**Background**

We build flying toys to order for a large toy brand that reviews its suppliers every year. It wants a ready-to-fly toy quadcopter with a Wi-Fi camera, for beginners of 14 and over, flown in living rooms and gardens. Beginners hit walls, land hard and break blades, so the craft must take such knocks and be easy to put right at home. Our lines change people often, so every unit must go together without hand fitting.

**Goals**

- Hover for 12 minutes on one charge with the camera running.
- Lift at least 1.4 times its own weight at full throttle.
- Drift into a flat wall at 0.4 m/s without the wall reaching a blade.
- Fly again after a level drop of 1 m onto a hard floor.
- Let the user change the battery and remove the camera by hand, and replace a blade with a small screwdriver.
- Have one power control on the craft. Off must part every load from the battery.
- Keep wiring and connectors within their ratings when a rotor is held fast.
- Show front from rear by its lights.

**Constraints**

- 200,000 a year.
- Ready to fly, no more than 150 g, and within 330 x 330 x 125 mm with everything fitted.
- Supply of 3.7 V nominal, to suit the charger we already pack.
- Obeys our existing four-channel 2.4 GHz handset.
- Used in dry heated rooms and in humid summer air. It need not fly in rain.

## Design

**Twelve minutes decides the rotors**

I open with a mass allowance of 117 g, but the pieces add up to more: body 22, arms and covers 22, motors 20, rotors 16, guards and skids 13, boards, wire and screws 10, cell 25, camera 7. That is about 135 g, an estimate until one is weighed, so each rotor must hold 0.33 N in hover.

The simplest drive puts a small propeller straight on a coreless motor. Ideal hover power is T^1.5/√(2ρA). For a 127 mm propeller that is 0.33^1.5/√(2 × 1.2 × 0.0126) = 1.1 W, and at half the diameter it doubles. Direct drive would roughly double the current and miss the twelve minutes, so I take large, slow propellers and gear them.

I estimate 3.6 mN m at 5,200 rpm in hover. An 8.5 x 20 mm brushed motor gives 1.0 mN m at 38,000 rpm. Through 10 and 54 teeth, at 90 % efficiency, that becomes 4.9 mN m at 7,000 rpm. Hover needs 3.6/4.86 = 0.74 mN m at the motor, or about 1.05 A. Four motors and the camera take 4.5 A. Twelve minutes uses 0.9 Ah, so I choose a 1,200 mAh pouch cell.

Full throttle, at about 6,600 rpm, gives 0.33 × (6,600/5,200)² = 0.53 N per rotor. It also asks 5.8 mN m, above the rated torque, so it is for short climbs only.

The shafts stand on a 140 mm square, which leaves 13 mm between neighbouring blade tips.

**An arm that keeps its gear centres**

Arms moulded in one with the lower shell would save joints, but they would need a tool as wide as the craft and would tie the gear centres to the shell's material. I make one separate arm and use it four times. It is ABS with 0.9 mm walls, because motor socket and bearing tube must stay 12.8 mm apart. The shells, covers and skids are PP, whose 0.7 to 0.8 mm walls are lighter and bend before they crack. The guards are solid PP rod.

The motor stands pinion down in a socket moulded 0.09 mm tight, and a rib of the cover presses it against its stop. The 2 mm steel rotor shaft runs in two flanged sintered bushes. Lift passes from the propeller's cross screw into the shaft, through the wheel's hub to the lower flange, and so into the arm.

The pinion is acetal and the wheel PA6, which run dry together. Nylon swells in damp air, so the wheel is moulded 0.06 mm small on its radius. Backlash is then 0.10 + 2 × 0.06 × tan 20° = 0.14 mm as moulded, and 0.10 once that growth is taken up. A further 0.1 mm of growth would still leave about 0.03.

At the body, a 1.2 mm tenon is clamped by two screws between the shells. Its cheeks and spine stand 0.04 mm proud, so the screws preload them. Full lift bends this joint by only 0.53 × 40 = 21 N mm; knocks are the real load.

**Walls and floors**

Full rings round the rotors would protect every side, but much of that rod would face the body or another rotor. I use open loops that cover about 38° to each side of the arm's line. Each has two hooks through the arm's deck, and a key on the arm takes the twist. The bow's outer face stands 13 mm beyond the blade tip. I estimate its stiffness at 0.27 N/mm, so a hit along an arm is stopped up to 0.013 × √(270/0.135) = 0.58 m/s. Head-on, two guards share the blow, but they touch at their corners and the gap is only about 10 mm, or 9 mm tail-on.

Two hollow skids, 109 mm long and leaning out 25°, keep the camera 34 mm off the floor. One shape serves both sides. A peg takes the side load and two screws hold each foot.

**Battery in the tail, camera under the chin**

A cell hung under the belly would be easy to reach, but the camera needs that place. The cell therefore slides in from the tail into a tray, with 1 mm above it for swelling. Cell and camera alone pull the balance about (25 × 25.5 − 7 × 34.5)/135 = 3 mm aft, which the rotors trim.

The tail is a door on two pegs. The tray's floor covers the pegs, so nothing else need hold them. A springy finger catches two ribs of the top shell by 2.2 mm. The camera case slides 5 mm along keyholes until a tongue clicks, and its lead plugs into the belly.

The flight board lies over the cell. A tab cut free in the top shell presses its switch, which toggles a latch on the master MOSFET with no firmware between. A comparator chops each motor at 2.3 A, or 2.6 A on a fully charged cell, below the 3 A rating of its plug. All four at that limit, with the other loads, take about 11 A through a battery plug and protection board rated 15 A. Motor leads run through the arms to plugs on the board, and nothing twists. Light boards in the arm roots, for blue lamps in front and green in the rear, shine through the thin walls.

**Moulding and putting together**

At 200,000 a year, with four of most drive pieces, all the plastic is injection moulded, with draft on its walls and holes cored along the draw. Windows under the camera's hooks and openings under the tray's ledges let a plain core form them. Only the skid, with one slide, and the propellers, with two, need more. The rotor shaft is headed from wire, knurled, drilled and ground.

Each arm is built first: bushes, motor, then shaft and wheel from below, then the cover. The lower shell takes the nose light, camera socket, door, tray, other lights, board and arms. Ten screws from below close the top shell. Guards, sleeves, propellers and caps follow, then skids, camera and cell. To change a blade, the user pulls off the cap and undoes one screw. A post in the cover holds the shaft up meanwhile.

**Against the brief**

- Twelve minutes: 0.9 of 1.2 Ah by estimate; to be tested.
- Lift: 4 × 0.53/(0.135 × 9.81) = 1.6 times the weight by estimate, with a full 3.7 V at the motors. 1.4 times needs about 3.4 V there, so the drop in cell, leads and shunts has to be worked out; to be tested.
- Wall at 0.4 m/s: enough along an arm by estimate. Head-on, tail-on and sideways hits are to be tested, once each corner's stiffness is worked out (tail-on it needs 0.135 × 0.4²/(2 × 0.009²) = 133 N/m), and a post between two guards can reach a blade.
- Drop of 1 m: to be tested.
- Battery and camera by hand, blade by screwdriver: met in the layout; the forces on latch, clip and plugs are to be tested. Nothing keys a propeller to its turning sense, so a user can fit the wrong hand. The craft would then flip at take-off and could hurt someone, so each blade and the top shell at its arm carry matching raised dots, one for clockwise and two for anticlockwise. They show the right propeller but can't stop a wrong one, so the leaflet in the box must also say to match them. The hazard stays open: each hand needs a hub and shaft that refuse the other, or the buyer must agree to marks alone, which we have still to ask.
- Power control: met, as the latch also shuts off the logic's regulator; about 10 µA of standby current remains.
- Held rotor: to be tested. The limit of 2.6 A is below the motor plug's 3 A, but that rating is for 22 AWG leads and these are 26 AWG. A long stall must show how hot the motor, its plug and leads, and the battery's leads become. If the plug's maker rates it under 2.6 A on 26 AWG, the limit must drop or the leads thicken. The winding alone makes about (2.6/1.05)² = 6 times its heat in hover, too much for the ABS round it and a burn risk, so the controller also reads each motor's shunt. A standing motor makes no voltage of its own against the supply, so at any throttle it draws more than a turning one. When one does, the controller cuts all four until the throttle is closed, even at low throttle, where the held motor stays under the limit. How soon, without spoiling starts and climbs, is to be tested.
- Lights: blue in front and green behind, though the model's boards carry no lamps or colours yet; how well they show through the walls in daylight is to be tested.
- No hand fitting: to be tested. Five press-fit sizes need closer bands than their processes usually hold, so they must be gauged.
- Mass: about 135 g against 150 by estimate; to be weighed.
- Size: met, about 286 x 292 x 109 mm against 330 x 330 x 125.
- 3.7 V supply: met, one cell. Whether our charger's plug and current suit it has to be checked.
- Handset: the board carries a 2.4 GHz radio; pairing is to be tested.
- Humid air: backlash remains by calculation at nominal sizes, but 0.03/(2 × tan 20°) = 0.04 mm of error in centres or radii uses it up. Their tolerances must be summed and the wheel made smaller to suit; to be tested.

The spot I trust least is the motor socket. A rise of 65 K over a warm room brings ABS close to softening, and the press fit may relax. The vents and the cover's rib are there for that, but don't settle it: the largest bore, when hot, keeps only 0.09 − 0.045 − 0.04 = 0.005 mm of grip. The arm needs a more heat-resistant grade and a closer bore before release.

design.py (build123d, millimetres) builds the pieces and their assembly, and ends with product, the parts list, where each made piece names the folder of its shop programs. Its other words: bodies: what moves as one, the first standing still; joins: how the copies of a body hold; joints: a tree, each at 0 in the pose drawn; couples: gears, screws, belts and cables; followers: pushed along until they touch; cables: drawn only; order: each copy with the way it comes from, and how far; show: about six seconds of the product at work; limbs: a latch, tab or flap that bends as part of its piece; yearly: how many are made in a year; spec: the ratings, loads, sizes and flows of such a product; drives: what moves each axis; balances: it walks, flies, swims or balances; tolerances: datums, sizes and fits that matter, by piece. Part 1 of 3:

FILE: design.py
"""Toy camera quadcopter: four geared brushed drives, one lithium cell, Wi-Fi camera under the chin.

x is forward, y left, z up. Shells, arms and covers keep the craft's heights; an arm's x runs outward from its rotor shaft.
"""
import functools
import math
from itertools import accumulate

from build123d import *


# ---- Mouldings and screws
WALL, SKIN = 0.8, 0.7  # where it carries load, and covers; PP, since the shop moulds ABS no thinner than 0.9, too heavy to fly well
ARM_WALL = 0.9  # ABS
NIP = 0.04  # by so much a face that screws preload is drawn into its seat
DRAFT = 1.0  # degrees, on walls
RIB_DRAFT = 0.6
RIB = 0.9
PLAY = 0.15  # under hooks and round what lies in a nest
SCREW = 1.4  # tapping screw for plastics
SCREW_HEAD = (2.7, 1.16)  # across, high
PILOT = 1.1
CLEAR = 1.6
WELL = 3.0  # recess for a screw's head
BOSS = 3.0

# ---- Rotors: place, arm direction, turning sense (1 is anticlockwise from above), blade direction
SPACING = 140
FRONT_ARM, REAR_ARM = 49, 53  # degrees off the centre line
ROTORS = {
    "front left": (1, 1, FRONT_ARM, -1, 124),
    "front right": (1, -1, -FRONT_ARM, 1, 40),
    "rear right": (-1, -1, REAR_ARM - 180, -1, 142),
    "rear left": (-1, 1, 180 - REAR_ARM, 1, 41),
}

# ---- Body
PLAN = [(78.5, 0), (78, 6), (76.2, 12), (71, 17.5), (63, 21.5), (53, 24), (40, 25), (20, 24), (0, 22.5), (-25, 21), (-48, 19),
        (-62, 17.6), (-69.6, 16.4), (-73.8, 13.2), (-75.1, 7), (-75.3, 0)]  # half outline, nose to tail
CROWN = [(-78, 16.5, 84, 86.5), (-70, 17, 85.5, 89.5), (-60, 18, 86, 91), (-45, 19.5, 86, 92), (-25, 21, 86, 93), (0, 22.5, 86, 93.5),
         (20, 24, 85.5, 93), (36, 25, 83.5, 91.5), (50, 25, 80, 88.5), (61, 24, 75.5, 84), (69.5, 23, 71.5, 79.5), (76.5, 22, 67, 74.5),
         (82.5, 21, 62, 69)]  # x, half width and height of the shoulder, height of the ridge
CROWN_ARCH = [(0, 1), (0.35, 0.94), (0.65, 0.73), (0.85, 0.4), (1, 0), (1.15, -0.52)]  # share of half width, share of rise
SEAM = 76.3  # where the shells meet
SEAM_KNEE, NOSE_SEAM = 50, 66  # the seam drops from here to the nose
HULL_TOP = 78
HULL_DEPTHS = (0, 0.2, 0.4, 0.56, 0.69, 0.8, 0.88, 0.94, 0.974, 0.99)
CHIN_Z = 52.4
PAD_Z = CHIN_Z  # seats of the skids
BELLY_Z, BELLY_RISE = 54.3, 8  # height at x = 0; degrees up toward the tail
BELLY_STEP = 0.2  # the rear hull stands in from the chin
CHIN_EDGE, CHIN_LEAN = 8.5, 40  # the chin's slanted rear edge
NOSE_SCREW, NOSE_SEAT = (65, 15), 66
TAB_X, TAB_R, TAB_ROOT, TAB_NECK, TAB_BEND, SLIT = -7.5, 5, -18, 3.6, 2.8, 0.6  # power tab
PLUNGER_X, PLUNGER_GAP = TAB_X + 2, 0.3  # toward the tab's tip; over the switch at rest

# ---- Arm stubs and arms
DECK, ARM_SEAM, ARM_UNDER = 77.5, 66, 65
ARM_HALF, ARM_ROOT = 7.2, -40.3
STUB_END, STUB_HALF = -74, 10.6
STUB_SCREW = (-49, 5.2)
TENON_Z, TENON_T, TENON_END, CHEEK_L, CHEEK_Y = 70, 1.2, -51.5, 5.8, 5.2
HEEL_X, HEEL_D, HEEL_PEG, HEEL_PEG_H = -55, 3.5, 2, 2.6  # under the tenon's tongue
POD_R, POD_TAPER, POD_BLEND = 13.5, 19.5, 20
TURRET_R, TURRET_TOP, LEAD_X, LEAD_R = 5.15, 88.5, -18.2, 2.6
TURRET_SLOT, TURRET_SLOT_W, TURRET_RIB_R = 120, 1.1, 5.8  # degrees from the rotor's side
COLUMN_D, COLUMN_TOP = 7, 85
KEY_R, KEY_W, KEY_H, KEY_DRAFT = 4.6, 1, 2.9, 3  # on the column, inside the guard's ring
TUBE_D, TUBE_FOOT = 5.8, 66.6
MOTOR_LEAD, LEAD_Z = 1, 67.6  # 26 AWG; where it runs in the arm
EAR_X, EAR_D, EAR_STEP, EAR_FOOT = 16.4, 4.4, 69, 61
TAIL_SCREW, TAIL_R, COVER_FLAT = -27.4, 4.5, 60
DOME = [(60.6, 12.7, 3.6, 22), (58, 11.3, 4.3, 14), (54, 9.2, 5.0, 7), (49.5, 7.0, 5.4, 2.2)]  # z, radius, tail radius, tail length
BUTTON_R, BUTTON_Z, PIP_R, PIP_Z = 7.0, 47.4, 4.9, 46.6
VENTS, VENT_R, VENT_L, VENT_W = 7, 10, 3.6, 1.8

# ---- Drive
MODULE, PINION_TEETH, GEAR_TEETH, SHIFT, BACKLASH = 0.4, 10, 54, 0.35, 0.1
GEAR_SHIFT = -SHIFT - 0.15  # the nylon wheel is moulded small, and swells to size in the air
CENTRES = MODULE * (PINION_TEETH + GEAR_TEETH) / 2
RATIO = GEAR_TEETH / PINION_TEETH
MOTOR_D, MOTOR_L, MOTOR_SHAFT, MOTOR_E, MOTOR_Z = 8.5, 20, 1.0, 5, 66
VOLTS, FREE_RPM, MOTOR_RPM, MOTOR_TORQUE, GEAR_YIELD = 3.7, 50000, 38000, 0.001, 0.9  # speed at the rated torque; N m
SHUNT_OHMS, LIMIT_DIVIDER = 0.04, (1, 39)  # of each motor's current limit; kilohms above and below its threshold
LIMIT_AMPS = VOLTS * LIMIT_DIVIDER[0] / sum(LIMIT_DIVIDER) / SHUNT_OHMS  # 2.3; a blocked motor would take 7.4 without it
MOTOR_PEAK = LIMIT_AMPS * VOLTS / (FREE_RPM * math.tau / 60)
MOTOR_SEAT, SEAT_FOOT, SEAT_LAND, SEAT_RIBS = MOTOR_D - 0.09, 70.5, 2.5, (-140, 0, 140)  # the ABS outgrows the can by 0.04 in 65 K
PINION_Z, PINION_H, PINION_BORE = 61.4, 3.6, MOTOR_SHAFT - 0.05
SHAFT_D, SHAFT_Z, SHAFT_L, SHAFT_HEAD, SHAFT_HEAD_H = 2, 61.2, 42.5, 3, 0.6
KNURL_D, KNURL_L = 2.1, 4.2  # the gear's seat keeps the wire's size
GEAR_BORE = KNURL_D - 0.09
FLAT_Z, FLAT_Y = 99.5, 0.7  # the propeller's seat: its shoulder, and the flat from the axis
THRUST_D, THRUST_GAP = 1.9, 0.25  # the cover's post under the shaft's head
GEAR_Z, GEAR_FACE, GEAR_HUB, GEAR_HOLES, GEAR_WEB = 62.2, 2, 4.4, 6, 0.8
BUSH_D, BUSH_L, BUSH_FLANGE, BUSH_T, BUSH_PLAY = 4, 3, 5, 0.5, 0.04
BUSH_SEAT = BUSH_D - 0.04  # gear and sleeve also trap the bushes by their flanges
END_PLAY = 0.2  # at each bush
SLEEVE_Z = COLUMN_TOP + BUSH_T + END_PLAY
SLEEVE_D, SLEEVE_TAPER, SLEEVE_FLOOR, SPIGOT_D, SPIGOT_H = 5.7, 2.5, 1.2, 4.6, 2.6

# ---- Propeller and cap
HUB_Z, HUB_D, HUB_H, HUB_WAIST, HUB_RIM, CAP_H = 95, 9.4, 5.4, 3.1, 0.9, 8.4
HUB_BORE, COLLAR_D, COLLAR_H, COLLAR_FLAT, COLLAR_BARB, BEAD, BEAD_H = 2.05, 7.1, 3.6, 3.2, 0.3, 0.235, 1.15
CROSS_SCREW, CROSS_HEAD, CROSS_PILOT, CROSS_CLEAR = 1.2, (2.3, 1), 1.0, 1.3  # through collar and shaft
CROSS_Y, CROSS_Z = 1.9, HUB_H + 1.7  # seat of its head
# radius, chord in plan, lead, height, pitch angle, thickness
BLADE = [(3, 5.2, 0, 3.0, 30, 1.8), (7, 6.2, 0.1, 3.1, 29, 1.6), (12, 8.8, 1.0, 3.4, 26, 1.2), (19, 14.6, 1.0, 3.8, 22, 1.0),
         (27, 18.4, 0.8, 4.2, 18, 0.85), (36, 20, 0.7, 4.6, 15, 0.8), (45, 19, 0.5, 4.9, 13, 0.75), (54, 16, 0.2, 5.2, 11, 0.75),
         (60, 13, 0, 5.4, 10, 0.75), (62.2, 11.2, 0, 5.5, 10, 0.75), (63.2, 9.4, 0, 5.5, 10, 0.75)]
CAMBER, LAND = 0.045, 0.6
MARKS, MARK_D, MARK_H = {-1: (0,), 1: (-2, 2)}, 2, 0.4  # raised dots that match a propeller to its arm, by turning sense
MARK_BLADE, MARK_LID = 21, -48  # their middle, along the blade and along the arm

# ---- Guard
GUARD = [(4, 3.3, 79.4, 3.0, 3.2), (13, 10.3, 80.2, 3.0, 3.1), (23, 18, 81.7, 2.7, 2.9), (41, 32, 85.5, 2.6, 2.5), (52, 41.5, 90, 2.7, 2.4),
         (59, 44, 94.5, 2.7, 2.4), (64.5, 38.5, 98.5, 2.5, 2.3), (68.5, 28, 100, 2.5, 2.6), (73, 15, 98, 2.5, 3.8),
         (75, 0, 96, 2.8, 4.3)]  # half the loop: x, y, z, width, height
GUARD_SPANS = 10
RING_R, RING_H = 6.4, 4
HOOK_Y, HOOK_T, HOOK_W, HOOK_WINDOW, HOOK_R, HOOK_GAP = 6.9, 1.0, 4.8, 2.4, 1.6, 1.3
HOOK_BARB, HOOK_CATCH = 0.6, DECK - ARM_WALL - 0.1

# ---- Skid; its outlines lie in its leaning plane: x along the craft, y up the plane from the belly
SKID_X, SKID_Y, SKID_LEAN, SKID_T, SKID_WALL = -2, 18.4, 25, 5.4, 0.8
SKID_EDGE = 2.8
SKID_OUTLINE = [(16, 0, 0), (21, -11, 25), (54.5, -35.5, 21), (54.5, -57.8, 9)]  # half: x, y, corner radius
SKID_WINDOW = [(0, -8, 5), (19, -22.5, 40), (46.5, -39.5, 8), (46.5, -49.5, 3.5)]
FOOT_Y, FOOT_T, FOOT_HALF, FOOT_IN, PEG_D, PEG_H = 14.7, 1.5, 15.2, 4.5, 2.6, 3  # the foot reaches FOOT_IN to each side of its screws
SKID_SCREW, SKID_HEAD, SKID_SCREW_L, SKID_PILOT, SKID_CLEAR, SKID_BOSS, SKID_PITCH = 1.7, (3.2, 1.41), 6, 1.3, 1.9, 3.5, 16
FOOT_CORNER = 8, 5.8  # cut back to clear the camera
GUSSETS = [(4.8, 8.5, 0), (11.5, 13, 3.2)]  # place along the foot, depth, set back from its toe

# ---- Battery, bay and door
CELL_L, CELL_W, CELL_T, CELL_X, CELL_Z = 57, 25, 10, -54, 65.6  # 102555 with its protection board
BAY_HALF, BAY_FRONT, BAY_REAR, BAY_FOOT, BAY_ROOF = 12.9, 3.2, -56, CELL_Z - SKIN, CELL_Z + 1.1 * CELL_T  # the cell may swell by a tenth
BAY_THROAT, BAY_FLARE, BAY_SILL = -50.5, 1.9, 4.5  # where its mouth ends, and how much wider this is; height of the low walls
BAY_SLOTS, BAY_SLOT_W = (-9, -4.2, 4.2, 9), 2.6  # along its floor, to cool the cell
BAY_SCREWS = [(SKID_X, 15.5), (SKID_X, -15.5)]
PACK_LEAD, PACK_X, PACK_Z, CLIP_X, CLIP_Y = 1.6, -61.5, 70.5, -53.2, -5  # 22 AWG; the plug pair, and the clip of its leads
HINGE_X, HINGE_Z, HINGE_D, KNUCKLE_R = -48, 63.3, 2.4, 2.2
PIVOT_END, RAIL, CRADLE_REAR = 13.2, 2, -50
DOOR_EDGE, TONGUE_HALF, DOOR_GAP, DOOR_OPEN = -58, 9.6, 0.3, 100
DOOR_RIBS = (-68.5, -60)
FINGER_X, FINGER_T, FINGER_HALF, FINGER_ROOT, FINGER_TOP, LATCH_BEND = -68.5, 1.3, 6, 67, 82, 8.5
CATCH_Z, CATCH_RAMP = FINGER_TOP - 2.2, 35
BELLY_VENT_X, BELLY_VENT_R = -30, 4.2

# ---- Boards and plugs
BOARD_X, BOARD_Z, BOARD_L, BOARD_W, BOARD_T, BOARD_R = -6.5, 80.9, 46, 35, 0.8, 2
BOARD_SCREWS, BOARD_PEGS = [(6, 12.3), (-6, -12.3)], [(-6, 12.3), (6, -12.3)]
BOARD_HOLES = BOARD_SCREWS + BOARD_PEGS
MOTOR_SOCKET_Y, SIDE_SOCKET_Y, NOSE_SOCKET_Y, CAMERA_SOCKET_Y, SMALL_SOCKET_IN = 13.2, 5.95, -5.9, 5.4, 0.8
SWITCH_W, SWITCH_H, BUTTON_D, BUTTON_H, SWITCH_TRAVEL = 6, 3.5, 3.5, 1.5, 0.25
LIGHT_T, LIGHT_L, LIGHT_W, LIGHT_R, LIGHT_X, LIGHT_Y = 0.8, 7, 10.3, 0.8, -58.2, 4.6
LIGHT_Z = ARM_UNDER + WALL + LIGHT_W / 2
SIDE_LIGHT_X, SIDE_LIGHT_Y, SIDE_LIGHT_Z, SIDE_LIGHT_L, SIDE_LIGHT_W, SIDE_LED_X = -3.6, 17.9, 70, 25, 4.4, 9.8
NOSE_LIGHT_X, NOSE_LIGHT_Z, NOSE_LIGHT_L, NOSE_LIGHT_W, NOSE_LIGHT_R = 70.8, 64.2, 6.4, 28.4, 2.5
NOSE_LIGHT_HOLE = (0, -5.2)
# wire holes in the boards, plus first
LIGHT_PADS = [(0, 3.4), (0, 1.4)]
SIDE_PADS = {way: [(3 * way, 0.95), (3 * way, -0.95)] for way in (-1, 0, 1)}  # to the rear light, the plug, the front light
NOSE_PADS = [(-1.8, 4.4), (-1.8, 6.4)]
PACK_PADS = [(-20.6, -1.55), (-20.6, 1.55)]
RADIO_PAD = (14.9, 6.4)
# width, depth, height of the socket; pitch and poles; how far the plug stands out, and its width
EH2 = (7.5, 8.2, 4.3, 2.5, 2, 2.0, 7.0)  # JST EH, side entry
SH2 = (4.0, 4.3, 2.9, 1.0, 2, 1.8, 3.0)  # JST SH, side entry
SH3 = (5.0, 4.3, 2.9, 1.0, 3, 1.8, 4.0)
MX3 = (5.8, 5.0, 3.4, 1.25, 3, 2.6, 4.8)  # camera pair at 1.25 pitch, on leads
A30 = (6.2, 7.0, 3.4, 3.0, 2, 4.5, 6.2)  # battery pair with round contacts, on leads
BELLY_SOCKET_X, BELLY_SOCKET_Z, SOCKET_BARB, SOCKET_HOOK = -12, 57.1, 0.4, 3

# ---- Camera
CAM_REAR, CAM_FRONT, CAM_HALF, CAM_CORNER, CAM_SEAM, CAM_UNDER = 6, 60.5, 15, 8, 42.5, 36
HOOD_R, HOOD_EDGE, HOOD_FRONT, BEZEL_R, LENS_D = 8.6, 58, 63, 5.4, 7
CAM_SCREW, CAM_LEAD_Y = (28, 10.8), 8
CAM_HOOKS, CAM_HOOK_Y, CAM_HOOK_L, CAM_SLIDE = (20, 45), 7, 4.5, 5
CAM_DETENT, CAM_TONGUE, CAM_TONGUE_HALF, CAM_TONGUE_T, CAM_NUB = 40, 9, 3.2, 1.2, 0.95
CAM_VENTS, CAM_VENT_W, CAM_VENT_Y = (36, 40), 1.4, (9.6, 12.6)
CAM_BOARD = (14, 46, 8.4, 43.5, 0.8)  # rear, front, half width, underside, thickness
LENS_X, LENS_BLOCK, LENS_BLOCK_L, LENS_L = 52, 8.4, 4, 10.5
AERIAL_X, AERIAL_L, AERIAL_D, AERIAL_EXIT = 18, 28, 4.2, 56
AERIAL_Y, AERIAL_EYE = -CAM_HALF - AERIAL_D / 2 - 0.1, (31, 35)


# ---------------------------------------------------------------- forms that several pieces use
line, arc = Edge.make_line, Edge.make_three_point_arc


def tan(degrees):
    return math.tan(math.radians(degrees))


def sin(degrees):
    return math.sin(math.radians(degrees))


def cos(degrees):
    return math.cos(math.radians(degrees))


def post(x, y, root, tip, d, draft=RIB_DRAFT):
    """An upright boss, or the pin that cores a hole: d across at its tip, wider toward its root."""
    plane, h = Plane((x, y, root), x_dir=(1, 0, 0), z_dir=(0, 0, tip - root)), abs(tip - root)
    return Solid.make_cone(d / 2 + h * tan(draft), d / 2, h, plane) if draft else Solid.make_cylinder(d / 2, h, plane)


def lead_in(z, way, d, size=0.3):
    """The chamfer at the mouth of a bore that runs from z toward way."""
    return Solid.make_cone(d / 2 + size, d / 2 - 0.05, size + 0.05, Plane((0, 0, z), x_dir=(1, 0, 0), z_dir=(0, 0, way)))


def pilot(x, y, mouth, floor, d=PILOT, draft=0):
    """A cored hole for a screw or peg, with its lead-in."""
    return post(x, y, mouth, floor, d, draft) + Pos(x, y) * lead_in(mouth, math.copysign(1, floor - mouth), d)


def slab(x0, x1, y0, y1, z0, z1):
    return Solid.make_box(abs(x1 - x0), abs(y1 - y0), abs(z1 - z0), Plane((min(x0, x1), min(y0, y1), min(z0, z1))))


def rib(x0, x1, y0, y1, root, tip, draft=RIB_DRAFT):
    """An upright rib or pocket: these sizes at its tip, wider toward its root."""
    (x0, x1), (y0, y1) = sorted((x0, x1)), sorted((y0, y1))
    ring = lambda g, z: Wire.make_polygon([(x0 - g, y0 - g, z), (x1 + g, y0 - g, z), (x1 + g, y1 + g, z), (x0 - g, y1 + g, z)])
    return Solid.make_loft([ring(abs(tip - root) * tan(draft), root), ring(0, tip)], ruled=True)


def across(points, y0, y1):
    """A profile of (x, z) drawn across the craft."""
    return Solid.extrude(Face(Wire.make_polygon([(x, y0, z) for x, z in points])), (0, y1 - y0, 0))


def along(points, x0, x1):
    """A profile of (y, z) drawn along the craft."""
    return Solid.extrude(Face(Wire.make_polygon([(x0, y, z) for y, z in points])), (x1 - x0, 0, 0))


def rounded(corners, z=0):
    """A closed outline through (x, y, corner radius)."""
    points, ends = [Vector(x, y, z) for x, y, _ in corners], []
    for k, (p, (_, _, r)) in enumerate(zip(points, corners)):
        a, b = (points[k - 1] - p).normalized(), (points[(k + 1) % len(points)] - p).normalized()
        half = a.get_angle(b) / 2
        ends.append((p + a * r / tan(half), p + (a + b).normalized() * (r / sin(half) - r), p + b * r / tan(half)))
    edges = []
    for k, (start, middle, end) in enumerate(ends):
        edges += [arc(start, middle, end)] if corners[k][2] else []
        edges.append(line(end, ends[(k + 1) % len(ends)][0]))
    return Wire(edges)


def oblong(x0, x1, half, r, z, inset=0):
    x0, x1, half = x0 + inset, x1 - inset, half - inset
    return rounded([(x, y, r - inset) for x, y in ((x0, -half), (x1, -half), (x1, half), (x0, half))], z)


def heading(points, k, closed):
    """The direction of a smooth curve at its point k."""
    steps = [points[(i + 1) % len(points)] - points[i] for i in (k - 1, k) if closed or 0 <= i < len(points) - 1]
    return sum((s / s.length**2 for s in steps), Vector()).normalized()


def inward(grid, wall, closed):
    """A net of surface points, moved into the material by the wall."""
    normal = lambda k, i: heading(grid[k], i, closed).cross(heading([row[i] for row in grid], k, False)).normalized()
    return [[p + normal(k, i) * wall for i, p in enumerate(row)] for k, row in enumerate(grid)]


ARMS = [Pos(sx * SPACING / 2, sy * SPACING / 2) * Rot(Z=arm) for sx, sy, arm, _, _ in ROTORS.values()]
SIDES = (1, -1)


def on_arm(k, x, y, z):
    return tuple((ARMS[k] * Pos(x, y, z)).position)


# ---------------------------------------------------------------- the body's skin
OUTLINE = [Vector(x, y) for x, y in PLAN] + [Vector(x, -y) for x, y in PLAN[-2:0:-1]]
NOSE, TAIL = 0, len(PLAN) - 1


def outline(inset):
    return [p + Vector(0, 0, 1).cross(heading(OUTLINE, k, True)) * inset for k, p in enumerate(OUTLINE)]


def ring(points, start=NOSE):
    steps = [(b - a).length for a, b in zip(OUTLINE, OUTLINE[1:] + OUTLINE[:1])]
    return Wire([Edge.make_spline(points[start:] + points[:start], periodic=True, parameters=[0, *accumulate(steps[start:] + steps[:start])])])


def belly(x):
    return BELLY_Z - x * tan(BELLY_RISE)


@functools.cache
def hull(chin, wall=0):
    """The lower body: outlines that draw in toward a flat bottom. The chin's is level, the belly's rises to the tail."""
    side, nose, tail, step, lean = (12, 32, 8, -0.2, 0.6) if chin else (11, 8, 1.4, BELLY_STEP, 1.2)
    floor = (lambda x: CHIN_Z) if chin else belly
    length, width, grid = PLAN[0][0] - PLAN[-1][0], max(y for _, y in PLAN), []
    for depth in HULL_DEPTHS:
        tuck, row = 1 - (1 - depth**4) ** 0.25, []
        for p in outline(step + depth * lean):
            ahead = (p.X - PLAN[-1][0]) / length
            x = p.X - tuck * (nose * ahead**3 - tail * (1 - ahead) ** 3)
            row.append(Vector(x, p.Y * (1 - tuck * side / width), HULL_TOP - depth / HULL_DEPTHS[-1] * (HULL_TOP - floor(x))))
        grid.append(row)
    if wall:
        grid = inward(grid, wall, True)
        grid[0] = [Vector(p.X, p.Y, HULL_TOP + 0.5) for p in grid[0]]
        grid[-1] = [Vector(p.X, p.Y, floor(p.X) + wall) for p in grid[-1]]
    rings = [ring(row, TAIL if chin else NOSE) for row in grid]
    sides = [face for k in (0, 3, 6) for face in Shell.make_loft(rings[k : k + 4]).faces()]
    return Solid(Shell([Face(rings[0]), *sides, Face(rings[-1])]))


@functools.cache
def lower_body(wall=0):
    """Chin and belly, joined on the slanted step."""
    x = CHIN_EDGE + wall / cos(CHIN_LEAN)
    ahead = across([(x + 20 * tan(CHIN_LEAN), CHIN_Z - 20), (100, CHIN_Z - 20), (100, CHIN_Z + 40), (x - 40 * tan(CHIN_LEAN), CHIN_Z + 40)], -40, 40)
    return (hull(True, wall) & ahead) + (hull(False, wall) - ahead)


@functools.cache
def upper_body(wall=0):
    """The drafted outline under an arched crown; they meet in the shoulder's crease."""
    walls = Solid.make_loft([ring([p + Vector(0, 0, z) for p in outline(wall + (z - SEAM + 3) * tan(1.5))], TAIL) for z in (55, 100)], ruled=True)
    arch = [(-share, rise) for share, rise in CROWN_ARCH[:0:-1]] + CROWN_ARCH
    grid = [[Vector(x, share * half, shoulder + rise * (ridge - shoulder)) for share, rise in arch] for x, half, shoulder, ridge in CROWN]
    crown = Face.make_surface_from_array_of_points(inward(grid, wall, False), tol=0.02, min_deg=3, max_deg=3)
    return walls & Solid.extrude(crown, (0, 0, -45))


def under_seam(drop=0):
    slope = (NOSE_SEAM - SEAM) / (PLAN[0][0] - SEAM_KNEE)
    past = NOSE_SEAM + 4 * slope - drop
    return across([(-130, 20), (130, 20), (130, past), (PLAN[0][0] + 4, past), (SEAM_KNEE, SEAM - drop), (-130, SEAM - drop)], -90, 90)


def stub_outline(inset, z, end=ARM_ROOT):
    half = lambda x: ARM_HALF + (STUB_HALF - ARM_HALF) * (x - ARM_ROOT) / (STUB_END - ARM_ROOT) - inset
    return Wire.make_polygon([(STUB_END, -half(STUB_END), z), (end, -half(end), z), (end, half(end), z), (STUB_END, half(STUB_END), z)])


@functools.cache
def stub(wall=0):
    """The trough of an arm's root, on the lower shell; its room is open at the end."""
    end, lean = ARM_ROOT + (1 if wall else 0), (HULL_TOP - ARM_UNDER) * tan(DRAFT)
    with BuildPart() as trough:
        add(Solid.make_loft([stub_outline(wall + lean, ARM_UNDER + wall, end - lean), stub_outline(wall, HULL_TOP + wall, end)], ruled=True))
        if not wall:
            fillet(trough.edges().group_by(Axis.Z)[0].sort_by(SortBy.LENGTH)[-2:], 0.9)
    return trough.part


@functools.cache
def skid_pad(side, wall=0):
    """A level seat under the belly for a skid's foot."""
    lines = [oblong(SKID_X - FOOT_HALF, SKID_X + FOOT_HALF, FOOT_IN, 2.8, z, wall - (z - CHIN_Z) * tan(DRAFT)) for z in (PAD_Z + wall, 67 + wall)]
    return Solid.make_loft(lines, ruled=True).moved(Pos(0, side * FOOT_Y))


def door_room(gap):
    """All that the door takes of the rear hull: the tail and a tongue that reaches the hinge."""
    edge = DOOR_EDGE + gap
    tail = across([(-90, 50), (edge, 50), (edge, 85), (-90, 85)], -30, 30)
    return tail + slab(edge - 1, HINGE_X + (KNUCKLE_R + gap if gap else 0), -TONGUE_HALF - gap, TONGUE_HALF + gap, 50, 70)


# ---------------------------------------------------------------- body pieces
STUB_SCREWS = [on_arm(k, STUB_SCREW[0], side * STUB_SCREW[1], 0)[:2] for k in range(4) for side in SIDES]
NOSE_SCREWS = [(NOSE_SCREW[0], side * NOSE_SCREW[1]) for side in SIDES]
STUB_SEAT = TENON_Z - 1.2
WAIST = [sx * sy for sx, sy, *_ in ROTORS.values()]  # the side of each arm that faces the waist
LIGHTS = [arm * Pos(LIGHT_X, side * LIGHT_Y, LIGHT_Z) * Rot(Z=90 + 90 * side) * Rot(X=90) for arm, side in zip(ARMS, WAIST)]
SIDE_LIGHTS = [Pos(SIDE_LIGHT_X, side * SIDE_LIGHT_Y, SIDE_LIGHT_Z) * Rot(X=-90 * side) for side in SIDES]
SKID_SCREWS = [(SKID_X + way * SKID_PITCH / 2, side * FOOT_Y) for side in SIDES for way in SIDES]
SKID_HOLE_END = PAD_Z - FOOT_T + SKID_SCREW_L + 0.6
HEELS = [on_arm(k, HEEL_X, 0, 0)[:2] for k in range(4)]
NOSE_LIGHT_SCREW = (NOSE_LIGHT_X + NOSE_LIGHT_HOLE[0], NOSE_LIGHT_HOLE[1])
SWITCH_Z = BOARD_Z + BOARD_T


def board_slots(x, y, length, side, root, floor, top):
    """Two slotted ribs, tied to the wall outside, in which a light board stands; the top shell keeps it down."""
    end, back, face = length / 2 + PLAY, y - PLAY, y + LIGHT_T + PLAY
    slot = rib(x - end, x + end, side * back, side * face, top + 1, floor)
    block = lambda way, start, out: rib(x + way * start, x + way * (end + SKIN), side * (back - SKIN), side * out, root, top)
    return [block(way, end - 0.9, face + SKIN) + block(way, end, y + 6) - slot for way in SIDES]


@functools.cache
def light_slots(side):
    floor = ARM_UNDER + WALL
    return [block & stub(WALL / 3) for block in board_slots(LIGHT_X, LIGHT_Y, LIGHT_L, side, floor - WALL / 2, floor, LIGHT_Z)]


def cradle(side):
    """The bed of a door's peg: the cell rides up its ramp, the bay lies against its step, and a lug beside the bay locates this."""
    front, lug = HINGE_X + 2.4, BAY_HALF + SKIN + 0.35
    bed = [(BAY_REAR, 60), (BAY_REAR, CELL_Z - 2.6), (CRADLE_REAR - 0.8, CELL_Z), (CRADLE_REAR, CELL_Z), (CRADLE_REAR, BAY_FOOT), (front, BAY_FOOT), (front + 0.05, 60)]
    guide = [(side * y, z) for y, z in ((lug, 60), (lug, BAY_FOOT + 1), (lug + 0.6, BAY_FOOT + 2), (20, BAY_FOOT + 2), (20, 60))]
    return across(bed, side * (TONGUE_HALF + DOOR_GAP + 0.05), side * 20) + along(guide, HINGE_X, HINGE_X + RIB)


def socket_holder():
    """The camera's socket stands on two ledges between two walls, and two hooks snap over its back."""
    x, long, wide, top = BELLY_SOCKET_X, MX3[2] / 2 + 0.05, MX3[0] / 2 + PLAY, BELLY_SOCKET_Z + MX3[1] + 0.1
    barb = long - SOCKET_BARB - 0.05
    hook = [(long, CHIN_Z), (long + RIB + 0.2, CHIN_Z), (long + RIB, top + 1.4), (long + 0.2, top + 1.4), (barb, top + 0.5), (barb, top), (long, top)]
    hooks = [across([(x + way * dx, z) for dx, z in hook], -SOCKET_HOOK / 2, SOCKET_HOOK / 2) for way in SIDES]
    walls = [rib(x - long, x + long, side * wide, side * (wide + RIB), CHIN_Z, BELLY_SOCKET_Z + 3) for side in SIDES]
    return [*hooks, *walls, slab(x - long, x + long, -wide - 0.2, wide + 0.2, CHIN_Z, BELLY_SOCKET_Z)]


def make_lower_shell():
    nose, inside = hull(True, WALL / 2), hull(False, WALL / 2)
    with BuildPart() as shell:
        add([lower_body(), *(place * stub() for place in ARMS), *(skid_pad(side) for side in SIDES)])
        add([lower_body(WALL), *(place * stub(WALL) for place in ARMS), *(skid_pad(side, WALL + 0.1) for side in SIDES)], mode=Mode.SUBTRACT)
        add(under_seam(), mode=Mode.INTERSECT)
        # screw wells in the stubs and the nose
        add([post(x, y, ARM_UNDER + WALL / 2, TENON_Z, WELL + 2 * SKIN) for x, y in STUB_SCREWS])
        add([post(x, y, CHIN_Z, NOSE_SEAT + 1.2, WELL + 2 * SKIN) & nose for x, y in NOSE_SCREWS])
        # heels of the arms, hinge cradles, slots and seat of the lights, holder of the camera's socket
        add([post(x, y, ARM_UNDER + WALL / 2, TENON_Z, HEEL_D) for x, y in HEELS])
        add([cradle(side) & inside for side in SIDES])
        add([place * block for place, side in zip(ARMS, WAIST) for block in light_slots(side)])
        for side in SIDES:
            slots = board_slots(SIDE_LIGHT_X, SIDE_LIGHT_Y, SIDE_LIGHT_L, side, PAD_Z, SIDE_LIGHT_Z - SIDE_LIGHT_W / 2, SIDE_LIGHT_Z)
            add([block & (lower_body(WALL / 2) + skid_pad(side, WALL / 2)) for block in slots])
        add([rib(NOSE_LIGHT_X - 2, NOSE_LIGHT_X + 2, y, y + SKIN, CHIN_Z, NOSE_LIGHT_Z) & nose for y in (-10, 9)])
        add(post(*NOSE_LIGHT_SCREW, CHIN_Z, NOSE_LIGHT_Z, BOSS) & nose)
        add([part & inside for part in socket_holder()])
        # for each skid a peg's socket, which carries a post of the bay, and two bosses tied to both walls of the pad
        floor = PAD_Z + WALL / 2
        add([post(SKID_X, side * FOOT_Y, floor, PAD_Z + PEG_H + 1.2, PEG_D + 1.7) for side in SIDES])
        add([post(x, y, floor, BAY_FOOT, BOSS) for x, y in BAY_SCREWS])
        add([post(x, y, floor, SKID_HOLE_END + SKIN, SKID_BOSS) for x, y in SKID_SCREWS])
        add([rib(x - RIB / 2, x + RIB / 2, y - FOOT_IN + 0.4, y + FOOT_IN - 0.4, floor, SKID_HOLE_END - 1) for x, y in SKID_SCREWS])
        with BuildPart(mode=Mode.SUBTRACT):
            add(lower_shell_wells())
            add(lower_shell_holes())
            add(door_room(DOOR_GAP))
            bed, reach = HINGE_D / 2 + 0.1, PIVOT_END + DOOR_GAP
            add(knuckle(bed, -reach, reach) + slab(HINGE_X - bed, HINGE_X + bed, -reach, reach, HINGE_Z, 66))
            add([pilot(x, y, BAY_FOOT, BAY_FOOT - 4.6) for x, y in BAY_SCREWS])
            add([pilot(x, y, TENON_Z, TENON_Z - HEEL_PEG_H - 0.4, HEEL_PEG - 0.05) for x, y in HEELS])
            add(pilot(*NOSE_LIGHT_SCREW, NOSE_LIGHT_Z, NOSE_LIGHT_Z - 4))
    return shell.part


def lower_shell_wells(grow=0):
    """Screw wells and skid holes, cored from below."""
    holes = []
    for (x, y), seat in [(p, STUB_SEAT) for p in STUB_SCREWS] + [(p, NOSE_SEAT) for p in NOSE_SCREWS]:
        holes.append(post(x, y, CHIN_Z - 1 if seat == NOSE_SEAT else ARM_UNDER - 1, seat + grow, WELL + 2 * grow))
    holes += [post(SKID_X, side * FOOT_Y, PAD_Z - 1, PAD_Z + PEG_H + 0.4 + grow, PEG_D + 0.1 + 2 * grow) for side in SIDES]
    holes += [pilot(x, y, PAD_Z - grow, SKID_HOLE_END + grow, SKID_PILOT + 2 * grow) for x, y in SKID_SCREWS]
    return holes


def lower_shell_holes():
    """What goes through the floor: screws, the camera's keyholes and socket, and the vent."""
    holes = [post(x, y, STUB_SEAT - 0.1, TENON_Z + 1, CLEAR, 0) for x, y in STUB_SCREWS]
    holes += [post(x, y, NOSE_SEAT - 0.1, NOSE_SEAT + 2, CLEAR, 0) for x, y in NOSE_SCREWS]
    for side in SIDES:
        for x in CAM_HOOKS:
            y, z = CAM_HOOK_Y - PLAY, (CHIN_Z - 1, CHIN_Z + 1.5)
            neck = slab(x - 0.1, x + CAM_SLIDE, side * y, side * (y + 1.5), *z)
            mouth = slab(x + CAM_SLIDE - 0.2, x + CAM_SLIDE + CAM_HOOK_L + 0.2, side * y, side * (y + 2.9), *z)
            holes.append(neck + mouth)
    holes.append(slab(CAM_DETENT - 1.6, CAM_DETENT + 1.1, -CAM_TONGUE_HALF - 0.3, CAM_TONGUE_HALF + 0.3, CHIN_Z - 1, CHIN_Z + 1.5))
    long, wide = MX3[2] / 2 + 0.05, MX3[6] / 2 + 0.1
    holes.append(slab(BELLY_SOCKET_X - long, BELLY_SOCKET_X + long, -wide, wide, CHIN_Z, BELLY_SOCKET_Z + 1))
    vent = post(BELLY_VENT_X, 0, 55, 61, 2 * BELLY_VENT_R, 0) - post(BELLY_VENT_X, 0, 55, 61, 2 * BELLY_VENT_R - 2, 0)
    return holes + [vent & slab(BELLY_VENT_X - 9, BELLY_VENT_X + 0.8, -9, 9, 50, 70)]


def tab_slit():
    """The keyhole slit that frees the power tab."""
    key = lambda grow, root: post(TAB_X, 0, 88, 96, 2 * (TAB_R + grow), 0) + slab(root, TAB_X, -TAB_NECK - grow, TAB_NECK + grow, 88, 96)
    return key(SLIT, TAB_ROOT) - key(0, TAB_ROOT - 1)


@functools.cache
def stub_lid():
    with BuildPart() as lid:
        add(Solid.make_loft([stub_outline(0, SEAM), stub_outline(0.1, DECK)], ruled=True))
        chamfer(lid.edges().group_by(Axis.Z)[-1].sort_by(SortBy.LENGTH)[-2:], 0.55)
    return lid.part


@functools.cache
def lid_pocket():
    """The lid is thinned from below, but for its rim and where it bears on the arm's cheeks and spine, and on the light board."""
    end = ARM_ROOT - CHEEK_L - 0.5
    pocket = Solid.make_loft([stub_outline(RIB, SEAM - 0.1, end), stub_outline(RIB + 0.1, DECK - SKIN, end - 0.1)], ruled=True)
    return pocket - slab(LIGHT_X, ARM_ROOT, -SKIN, SKIN, 70, 80) - slab(LIGHT_X - SKIN / 2, LIGHT_X + SKIN / 2, -15, 15, 70, 80)


def make_top_shell():
    inside = upper_body(SKIN / 2)
    with BuildPart() as shell:
        add([upper_body(), *(place * stub_lid() for place in ARMS)])
        add([upper_body(SKIN), under_seam(), *(place * lid_pocket() for place in ARMS)], mode=Mode.SUBTRACT)
        # screw bosses
        add([post(x, y, DECK - SKIN / 2, TENON_Z + TENON_T, BOSS) for x, y in STUB_SCREWS])
        add([post(x, y, 95, NOSE_SEAT + 1.2, BOSS) & inside for x, y in NOSE_SCREWS])
        # dots that show which propeller belongs on each arm
        add([place * post(MARK_LID + x, 0, DECK - SKIN / 2, DECK + MARK_H, MARK_D) for place, sense in zip(ARMS, SENSES) for x in MARKS[sense]])
        # plunger and spine of the power tab, ribs that hold the bay down, the door's catch with its lead-in
        add(post(PLUNGER_X, 0, 95, SWITCH_Z + SWITCH_H + BUTTON_H + PLUNGER_GAP, 1.8) & inside)
        add(rib(TAB_ROOT + 3, PLUNGER_X, -SKIN / 2, SKIN / 2, 95, CROWN[5][3] - 2.2) & inside)
        add([rib(BAY_THROAT - 3, BAY_THROAT - 0.5, side * 12, side * (12 + RIB), 95, BAY_ROOF + SKIN) & inside for side in SIDES])
        ramp = across([(FINGER_X - 5 / tan(CATCH_RAMP), CATCH_Z - 5), (FINGER_X + 1, CATCH_Z - 5), (FINGER_X + 1, CATCH_Z + tan(CATCH_RAMP))], -9, 9)
        add([(rib(PLAN[-1][0] - 1, FINGER_X - 0.06, side * 1.8, side * (1.8 + RIB), 95, SEAM) & inside) - ramp for side in SIDES])
        # ribs that locate it in the lower shell, and keep the side lights in their slots
        for x, y in ((-13, 21 - WALL), (7, 22.8 - WALL)):
            for side in SIDES:
                locating = rib(x - SKIN / 2, x + SKIN / 2, side * (SIDE_LIGHT_Y + 0.2), side * 30, 95, SIDE_LIGHT_Z + SIDE_LIGHT_W / 2 + PLAY)
                add((locating & inside) - rib(x - 2, x + 2, side * y, side * 30, 70, SEAM))
        with BuildPart(mode=Mode.SUBTRACT):
            add(tab_slit())
            add([pilot(x, y, TENON_Z + TENON_T, SEAM) for x, y in STUB_SCREWS])
            add([pilot(x, y, NOSE_SEAT + 1.2, NOSE_SEAT + 6) for x, y in NOSE_SCREWS])
    return shell.part


def knuckle(r, y0, y1):
    return Solid.make_cylinder(r, y1 - y0, Plane((HINGE_X, y0, HINGE_Z), z_dir=(0, 1, 0)))


def make_battery_door():
    inside = hull(False, WALL / 2)
    with BuildPart() as door:
        add(hull(False))
        add([hull(False, -0.45) & rib(x - RIB / 2, x + RIB / 2, -25, 25, HULL_TOP, belly(x) + 2.5) for x in DOOR_RIBS])  # grip ribs
        add(hull(False, WALL), mode=Mode.SUBTRACT)
        add(door_room(0) & under_seam(0.2), mode=Mode.INTERSECT)
        # hollow knuckle with a peg at each end, and two rails that stiffen the tongue
        half, bore = TONGUE_HALF - RAIL, KNUCKLE_R - WALL
        hollow = knuckle(bore, -half, half) + slab(HINGE_X - 3, HINGE_X + bore, -half, half, HINGE_Z - 0.3, 70)
        heel = slab(HINGE_X - KNUCKLE_R, HINGE_X, -TONGUE_HALF, TONGUE_HALF, belly(HINGE_X) + 0.7, HINGE_Z)
        add(knuckle(KNUCKLE_R - 0.05, -TONGUE_HALF, TONGUE_HALF) + heel - hollow - slab(-60, -40, -half, half, HINGE_Z + 1.2, 70))
        end, top = DOOR_EDGE - 6, HINGE_Z + KNUCKLE_R - 0.1
        rail = [(HINGE_X, belly(HINGE_X) + WALL / 2), (HINGE_X, top), (DOOR_EDGE - 2, top), (end, belly(end) + WALL / 2)]
        add([across(rail, side * half, side * TONGUE_HALF) for side in SIDES])
        add([knuckle(HINGE_D / 2, *sorted((side * (TONGUE_HALF - 0.5), side * PIVOT_END))) for side in SIDES])
        # stop for the cell, and the springy latch finger, whose root two ribs tie to the tail's wall and the floor
        add(rib(CELL_X - 0.3 - RIB, CELL_X - 0.3, -4, 4, 60, CELL_Z + 2.5) & inside)
        add(rib(FINGER_X, FINGER_X + FINGER_T, -FINGER_HALF, FINGER_HALF, 62, FINGER_TOP) & (inside + slab(-72, -60, -9, 9, 70, FINGER_TOP)))
        tie = [(PLAN[-1][0], 60), (PLAN[-1][0], FINGER_ROOT), (FINGER_X + 4, FINGER_ROOT), (DOOR_EDGE + 2, belly(DOOR_EDGE) + WALL), (DOOR_EDGE + 2, 60)]
        add([across(tie, side * (FINGER_HALF - 1.2), side * (FINGER_HALF - 1.2 + RIB)) & inside for side in SIDES])
    return door.part


def bay_mouth(wall):
    """The flared mouth from outside (wall 0), or its room, which is open below and at both ends."""
    def plan(z):
        half = BAY_HALF + SKIN - wall + (BAY_ROOF - z) * tan(RIB_DRAFT)
        points = [(BAY_THROAT + wall / 7, half), (BAY_THROAT - 0.5, half), (BAY_REAR, half + BAY_FLARE), (BAY_REAR - wall - 0.01, half + BAY_FLARE)]
        return Wire.make_polygon([(x, y, z) for x, y in points] + [(x, -y, z) for x, y in points[::-1]])
    return Solid.make_loft([plan(BAY_FOOT - wall), plan(BAY_ROOF + SKIN - wall)], ruled=True)


def under_ledges():
    """Through the floor, the room under each ledge that carries the board."""
    return [rib(BOARD_X + x - 2, BOARD_X + x + 2, math.copysign(abs(y) - 2, y), math.copysign(BAY_HALF, y), BAY_FOOT - 1, BAY_ROOF) for x, y in BOARD_HOLES]


def make_battery_bay():
    """A tray with a flat floor for the cell. Behind, the floor runs on over the whole of the door's pegs."""
    top, wide, rear, sill = BAY_ROOF + SKIN, BAY_HALF + SKIN, CRADLE_REAR + 0.1, CELL_Z + BAY_SILL
    edge, pier = HINGE_X + KNUCKLE_R + 0.4, BOARD_X - BOARD_SCREWS[0][0] - 2.5
    with BuildPart() as bay:
        add(slab(rear, BAY_FRONT + SKIN, -wide, wide, BAY_FOOT, CELL_Z))
        add([rib(BAY_THROAT - 0.5, BAY_FRONT + SKIN, side * BAY_HALF, side * wide, BAY_FOOT, top) for side in SIDES])
        add(rib(BAY_FRONT, BAY_FRONT + SKIN, -BAY_HALF, BAY_HALF, BAY_FOOT, sill + 2))
        add(bay_mouth(0))
        add([post(x, y, BAY_FOOT, BAY_FOOT + 1.2, 3.8, 0) + slab(x - 1.9, x + 1.9, math.copysign(wide, y), y, BAY_FOOT, BAY_FOOT + 1.2) for x, y in BAY_SCREWS])
        for x, y in BOARD_HOLES:
            add([slab(BOARD_X + x - 1.9, BOARD_X + x + 1.9, math.copysign(abs(y) - 1.9, y), math.copysign(wide, y), BAY_ROOF, top), post(BOARD_X + x, y, BAY_ROOF, BOARD_Z, BOSS - 0.4)])
        add([post(BOARD_X + x, y, BOARD_Z, SWITCH_Z + 0.6, CLEAR - 0.4, 6) for x, y in BOARD_PEGS])
        # two posts pinch the battery's leads and take the pull off their solder
        add([post(CLIP_X, CLIP_Y + side * (PACK_LEAD / 2 + 0.85), top - SKIN / 2, top + 8.3, 1.8) for side in SIDES])
        with BuildPart(mode=Mode.SUBTRACT):
            add([bay_mouth(SKIN), *under_ledges()])
            with BuildSketch(Plane.XY.offset(BAY_FOOT)):
                with Locations(*[((edge + pier) / 2 + 1, y) for y in BAY_SLOTS]):
                    SlotOverall(pier - edge - 3, BAY_SLOT_W)
            extrude(amount=SKIN)
            add(across([(BOARD_X - 3, top + 1), (BOARD_X - 2, sill), (BOARD_X + 2, sill), (BOARD_X + 3, top + 1)], -20, 20))
            add(across([(HINGE_X, top + 1), (HINGE_X + 6, sill), (pier - 6, sill), (pier, top + 1)], -20, 20))
            add(across([(BAY_REAR - 1, 60), (rear, 60), (rear, CELL_Z + 0.2), (BAY_THROAT - 1, CELL_Z + 0.2), (BAY_REAR - 1, CELL_Z + 2.2)], -20, 20))
            notch = [(rear - 1, 60), (edge, 60), (edge, CELL_Z - 0.25), (edge + 1.2, CELL_Z + 0.05), (rear - 1, CELL_Z + 0.05)]
            add(across(notch, -TONGUE_HALF - DOOR_GAP, TONGUE_HALF + DOOR_GAP))
            add([post(x, y, BAY_FOOT - 1, BAY_FOOT + 2, CLEAR, 0) for x, y in BAY_SCREWS])
            add([pilot(BOARD_X + x, y, BOARD_Z, top - 0.3) for x, y in BOARD_SCREWS])
    return bay.part


# ---------------------------------------------------------------- arm and cover
def arm_outline(inset, z, root=ARM_ROOT):
    """The bar, which blends into the round pod."""
    r, half, blend = POD_R - inset, ARM_HALF - inset, POD_BLEND + inset
    touch = Vector(-r * sin(POD_TAPER), r * cos(POD_TAPER), z)
    start = Vector((half - r / cos(POD_TAPER)) / tan(POD_TAPER) - blend * tan(POD_TAPER / 2), half, z)
    on_blend = lambda angle: start + Vector(blend * sin(angle), blend * (1 - cos(angle)))
    a, b, c, d, e = Vector(root, half, z), start, on_blend(POD_TAPER / 2), on_blend(POD_TAPER), touch
    other = lambda p: Vector(p.X, -p.Y, z)
    return Wire([line(a, b), arc(b, c, d), line(d, e), arc(e, (r, 0, z), other(e)), line(other(e), other(d)), arc(other(d), other(c), other(b)),
                 line(other(b), other(a)), line(other(a), a)])


def arm_body(wall):
    lean = (DECK - ARM_SEAM) * tan(DRAFT)
    return Solid.make_loft([arm_outline(wall, ARM_SEAM - wall, ARM_ROOT + wall), arm_outline(wall + lean, DECK - wall, ARM_ROOT + wall + lean)], ruled=True)


def round_turret(shape):
    """A shape that lies on +x from the motor's axis, at both slots of the turret."""
    return [Pos(-CENTRES) * Rot(Z=side * TURRET_SLOT) * shape for side in SIDES]


def turret():
    with BuildPart() as tower:
        for x, r, top in ((-CENTRES, TURRET_R, TURRET_TOP), (LEAD_X, LEAD_R, TURRET_TOP + 0.1)):
            with BuildPart() as drum:
                add(post(x, 0, DECK - 0.5, top, 2 * r, DRAFT))
                fillet(drum.edges().group_by(Axis.Z)[-1], 0.7)
        half = TURRET_SLOT_W / 2 + ARM_WALL + 0.1
        add(round_turret(rib(3, TURRET_RIB_R, -half, half, DECK - 0.5, TURRET_TOP - 0.2)))  # a rib on each side of the slots
    return tower.part


def motor_room():
    """The motor's seat, with its stop and the leads' channel. The wall runs on round the channel: like a sprung hoop, it presses a land and three long ribs on the can."""
    rear, roof, r = MOTOR_Z + MOTOR_L, TURRET_TOP - ARM_WALL, MOTOR_SEAT / 2 + 0.01
    section = lambda crest, half, z: Wire.make_polygon([(crest, 0, z), (r + 0.5, half, z), (r + 0.5, -half, z)])
    crush = Solid.make_loft([section(r + 0.35, 0.4, SEAT_FOOT), section(r, 0.5, SEAT_FOOT + 1.2), section(r, 2, rear)], ruled=True)
    with BuildPart() as room:
        add(post(0, 0, SEAT_FOOT, rear - SEAT_LAND, MOTOR_D + 0.06, DRAFT))
        add([Rot(Z=angle) * crush for angle in SEAT_RIBS], mode=Mode.SUBTRACT)
        add(post(0, 0, rear - SEAT_LAND, rear, MOTOR_SEAT, 0))
        add(Rot(Z=180) * post(0, 0, rear, roof, MOTOR_D - 1.5, 2))
        channel = LEAD_X + CENTRES
        add([post(channel, 0, SEAT_FOOT, roof + 0.1, 2 * (LEAD_R - ARM_WALL) - 0.2, DRAFT), rib(channel, -3, -1.1, 1.1, SEAT_FOOT, roof, DRAFT)])
    return Pos(-CENTRES) * room.part


def turret_slots():
    return round_turret(rib(MOTOR_D / 2 - 0.4, 8, -TURRET_SLOT_W / 2, TURRET_SLOT_W / 2, TURRET_TOP + 1, DECK + 1.2))


def key(play=0):
    """Across the column's foot, it takes the twist of a knock on the guard."""
    return rib(-KEY_R - 2 * play, KEY_R + 2 * play, -KEY_W / 2 - play, KEY_W / 2 + play, DECK - 0.3, DECK + KEY_H + 4 * play, KEY_DRAFT)


def hook_slot(side):
    return slab(-HOOK_W / 2 - 0.15, HOOK_W / 2 + 0.15, side * (HOOK_Y - 0.1), side * (HOOK_Y + HOOK_T + HOOK_BARB + 0.1), DECK - 2, DECK + 1)

def tenon():
    """A plate that the stub's screws clamp. Floor and lid nip its two cheeks at the stub's mouth, and its tongue at the heel, whose peg holds the arm till then."""
    root, middle, floor, lid, top = ARM_ROOT + 0.6, TENON_Z + TENON_T / 2, ARM_UNDER + WALL - NIP, SEAM + NIP, TENON_Z + TENON_T
    end, neck = HEEL_X - HEEL_D / 2, HEEL_D / 2
    with BuildPart() as part:
        with BuildSketch(Plane.XY.offset(TENON_Z)):
            half = [(root, 6.14), (TENON_END, 7.3), (TENON_END, 3.5), (HEEL_X + 1, neck), (end, neck)]
            Polygon(*half, *[(x, -y) for x, y in half[::-1]], align=None)
        extrude(amount=TENON_T, dir=(0, 0, 1))
        add(rib(end + 0.2, root, -ARM_WALL / 2, ARM_WALL / 2, middle, lid))
        add([rib(ARM_ROOT - CHEEK_L, root, side * CHEEK_Y, side * (CHEEK_Y + ARM_WALL), middle, tip) for side in SIDES for tip in (floor, lid)])
        tip = TENON_Z - HEEL_PEG_H
        add([post(HEEL_X, 0, TENON_Z, tip + 0.3, HEEL_PEG, 0), post(HEEL_X, 0, tip + 0.3, tip, HEEL_PEG - 0.5, 39)])
        add(slab(ARM_ROOT - 0.05, 0, -9, 9, 60, ARM_SEAM), mode=Mode.SUBTRACT)
        add([post(STUB_SCREW[0], side * STUB_SCREW[1], TENON_Z, top, CLEAR, 0) for side in SIDES], mode=Mode.SUBTRACT)
    return part.part


def make_arm():
    roof = DECK - ARM_WALL / 2
    with BuildPart() as arm:
        add(arm_body(0))
        fillet(arm.edges().group_by(Axis.Z)[-1].filter_by(lambda e: e.center().X > ARM_ROOT + 1), 0.9)
        add(arm_body(ARM_WALL), mode=Mode.SUBTRACT)
        add([turret(), post(0, 0, roof, COLUMN_TOP, COLUMN_D - 0.15), key()])
        # the ear for the cover's outer screw
        add([post(EAR_X, 0, EAR_STEP, DECK - 0.3, EAR_D),
             post(EAR_X, 0, EAR_STEP, EAR_FOOT, BOSS),
             rib(POD_R - 0.6, EAR_X - 1, -0.7, 0.7, EAR_STEP, DECK - 1.2)])
        # motor seat, bearing tube, the rib between them and the cover's boss
        add([post(-CENTRES, 0, roof, SEAT_FOOT, 2 * TURRET_R + 0.5),
             post(LEAD_X, 0, roof, SEAT_FOOT, 2 * LEAD_R + 0.4),
             post(0, 0, roof, TUBE_FOOT, TUBE_D),
             post(TAIL_SCREW, 0, roof, ARM_SEAM, BOSS)])
        add(rib(-CENTRES + 4.6, -2.4, -RIB / 2, RIB / 2, roof, SEAT_FOOT + 0.5))
        add(tenon())
        with BuildPart(mode=Mode.SUBTRACT):
            add(motor_room())
            add(turret_slots())
            add([post(x, 0, TURRET_TOP - 2, TURRET_TOP + 1, d, 0) for x, d in ((-CENTRES + 2, 1.8), (LEAD_X + 1, 2.8))])  # turret vents
            add([post(0, 0, z, DECK - 1, BUSH_D - 0.6) for z in (TUBE_FOOT, COLUMN_TOP)])
            add([pilot(0, 0, z, z + way * (BUSH_L - BUSH_T + 0.3), BUSH_SEAT) for z, way in ((TUBE_FOOT, 1), (COLUMN_TOP, -1))])
            add([hook_slot(side) for side in SIDES])
            add(post(EAR_X, 0, DECK, EAR_STEP + 1.2, EAR_D - 1.9))
            add([pilot(x, 0, z, z + 4.8, PILOT - 0.05, RIB_DRAFT) for x, z in ((EAR_X, EAR_FOOT), (TAIL_SCREW, ARM_SEAM))])
            add(rib(ARM_ROOT - 1, ARM_ROOT + 2, -4.5, 4.5, ARM_SEAM - 1, TENON_Z))  # way for the leads
    return arm.part


def teardrop(z, r, tail_r, tail):
    lean = math.degrees(math.asin((r - tail_r) / tail))
    a, b = Vector(-r * sin(lean), r * cos(lean), z), Vector(-tail - tail_r * sin(lean), tail_r * cos(lean), z)
    c, d = Vector(b.X, -b.Y, z), Vector(a.X, -a.Y, z)
    return Wire([line(a, b), arc(b, (-tail - tail_r, 0, z), c), line(c, d), arc(d, (r, 0, z), a)])


def cover_body(wall):
    """Tub, dome and button of the cover from outside (wall 0), or their room."""
    with BuildPart() as tub:
        sides = [(ARM_SEAM - 0.5 + 2 * wall, 0.15 + wall), (COVER_FLAT + wall, 0.35 + wall)]
        add(Solid.make_loft([teardrop(z, POD_R - inset, TAIL_R - inset, -TAIL_SCREW) for z, inset in sides], ruled=True))
        add(Solid.make_loft([teardrop(z + 0.8 * wall, r - 0.72 * wall, tail_r - 0.72 * wall, tail) for z, r, tail_r, tail in DOME]))
        with BuildPart() as button:
            add(post(0, 0, DOME[-1][0] + 1.5, BUTTON_Z + wall, 2 * (BUTTON_R - wall) - 0.3, 3))
            fillet(button.edges().group_by(Axis.Z)[0], 1.3 - wall)
        add(post(0, 0, BUTTON_Z + 0.3 + wall, PIP_Z + wall, 2 * (PIP_R - wall), 20))
    return tub.part


def cover_vents():
    with BuildPart() as vents:
        with BuildSketch(Plane.XY.offset(BUTTON_Z + 2.5)):
            with PolarLocations(VENT_R, VENTS, -135, 270, endpoint=True):
                SlotOverall(VENT_L, VENT_W)
        extrude(amount=COVER_FLAT - BUTTON_Z - 1)
    return vents.part


def make_arm_cover():
    seat = ARM_SEAM - 1.2
    with BuildPart() as cover:
        add(Solid.make_loft([arm_outline(0.05, ARM_UNDER, ARM_ROOT + 0.05), arm_outline(0, ARM_SEAM)], ruled=True))
        add(cover_body(0))
        add([post(EAR_X, 0, EAR_FOOT, COVER_FLAT - 0.1, EAR_D, 0), slab(POD_R - 1, EAR_X, -EAR_D / 2, EAR_D / 2, COVER_FLAT - 0.1, EAR_FOOT)])
        add(across([(POD_R - 1, EAR_FOOT), (POD_R + 0.3, EAR_FOOT), (POD_R + 0.2, ARM_SEAM), (POD_R - 1, ARM_SEAM)], -EAR_D / 2, EAR_D / 2))
        add([cover_body(SKIN), slab(ARM_ROOT + RIB, TAIL_SCREW + 6, ARM_WALL - ARM_HALF + 0.1, ARM_HALF - ARM_WALL - 0.1, ARM_UNDER + SKIN, ARM_SEAM)], mode=Mode.SUBTRACT)
        floor, inside = COVER_FLAT + SKIN / 2, cover_body(SKIN / 2)
        add([post(TAIL_SCREW, 0, floor, ARM_SEAM, WELL + 2 * SKIN), rib(TAIL_SCREW - TAIL_R + 0.6, TAIL_SCREW, -2, 2, floor, ARM_SEAM) & inside])
        # a rib presses the motor against its stop; a post keeps the shaft up, and the gear in mesh, while the propeller is off
        rim = -CENTRES - MOTOR_D / 2 + 0.5
        add(rib(rim, rim + RIB, -2, 2, BUTTON_Z, MOTOR_Z + NIP) & inside)
        add(post(0, 0, PIP_Z + SKIN / 2, SHAFT_Z - SHAFT_HEAD_H - THRUST_GAP, THRUST_D))
        with BuildPart(mode=Mode.SUBTRACT):
            add(cover_vents())
            add(post(TAIL_SCREW, 0, COVER_FLAT - 2, seat, WELL))
            add([post(x, 0, COVER_FLAT - 1, ARM_SEAM + 1, CLEAR, 0) for x in (TAIL_SCREW, EAR_X)])
    return cover.part


# ---------------------------------------------------------------- drive
def gear_outline(teeth, shift):
    """Involute teeth at 20 degrees, with one tooth on +x."""
    pitch = MODULE * teeth / 2
    base, tip, root = pitch * cos(20), pitch + MODULE * (0.9 + shift), pitch - MODULE * (1.25 - shift)
    involute = lambda r: math.degrees(math.tan(a := math.acos(min(base / r, 1))) - a)
    half = lambda r: math.degrees((MODULE * (math.pi / 2 + 2 * shift * tan(20)) - BACKLASH / 2) / (2 * pitch)) + involute(pitch) - involute(r)
    at = lambda r, angle: Vector(r * cos(angle), r * sin(angle))
    radii, edges = (root, (root + tip) / 2, tip), []
    for k in range(teeth):
        middle, step = 360 * k / teeth, 360 / teeth
        rise, fall = [at(r, middle - half(r)) for r in radii], [at(r, middle + half(r)) for r in radii[::-1]]
        edges += [arc(*rise), line(rise[-1], fall[0]), arc(*fall), line(fall[-1], at(root, middle + step - half(root)))]
    return Face(Wire(edges))


def make_pinion():
    with BuildPart() as pinion:
        extrude(gear_outline(PINION_TEETH, SHIFT), amount=PINION_H)
        add([post(0, 0, 0, PINION_H, PINION_BORE, 0), lead_in(PINION_H, -1, PINION_BORE, 0.2)], mode=Mode.SUBTRACT)
    return pinion.part


GEAR_HUB_TOP = TUBE_FOOT - BUSH_T - END_PLAY - GEAR_Z


def make_main_gear():
    rim = MODULE * GEAR_TEETH / 2 - 1.8
    with BuildPart() as gear:
        extrude(gear_outline(GEAR_TEETH, GEAR_SHIFT), amount=GEAR_FACE)
        add([post(0, 0, z, GEAR_FACE / 2 + way * GEAR_WEB / 2, 2 * rim, 3) for z, way in ((0, -1), (GEAR_FACE, 1))], mode=Mode.SUBTRACT)
        add([post(0, 0, GEAR_FACE / 2, z, GEAR_HUB) for z in (GEAR_HUB_TOP, SHAFT_Z - GEAR_Z)])
        with PolarLocations(5.6, GEAR_HOLES):
            Hole(2.25)
        add(pilot(0, 0, SHAFT_Z - GEAR_Z, GEAR_HUB_TOP, GEAR_BORE), mode=Mode.SUBTRACT)  # slides over the shaft's journal
    return gear.part


def cross_hole(z, d):
    return Solid.make_cylinder(d / 2, COLLAR_D + 1, Plane((0, -COLLAR_D / 2 - 0.5, z), z_dir=(0, 1, 0)))


SHAFT_HOLE = HUB_Z + CROSS_Z - SHAFT_Z
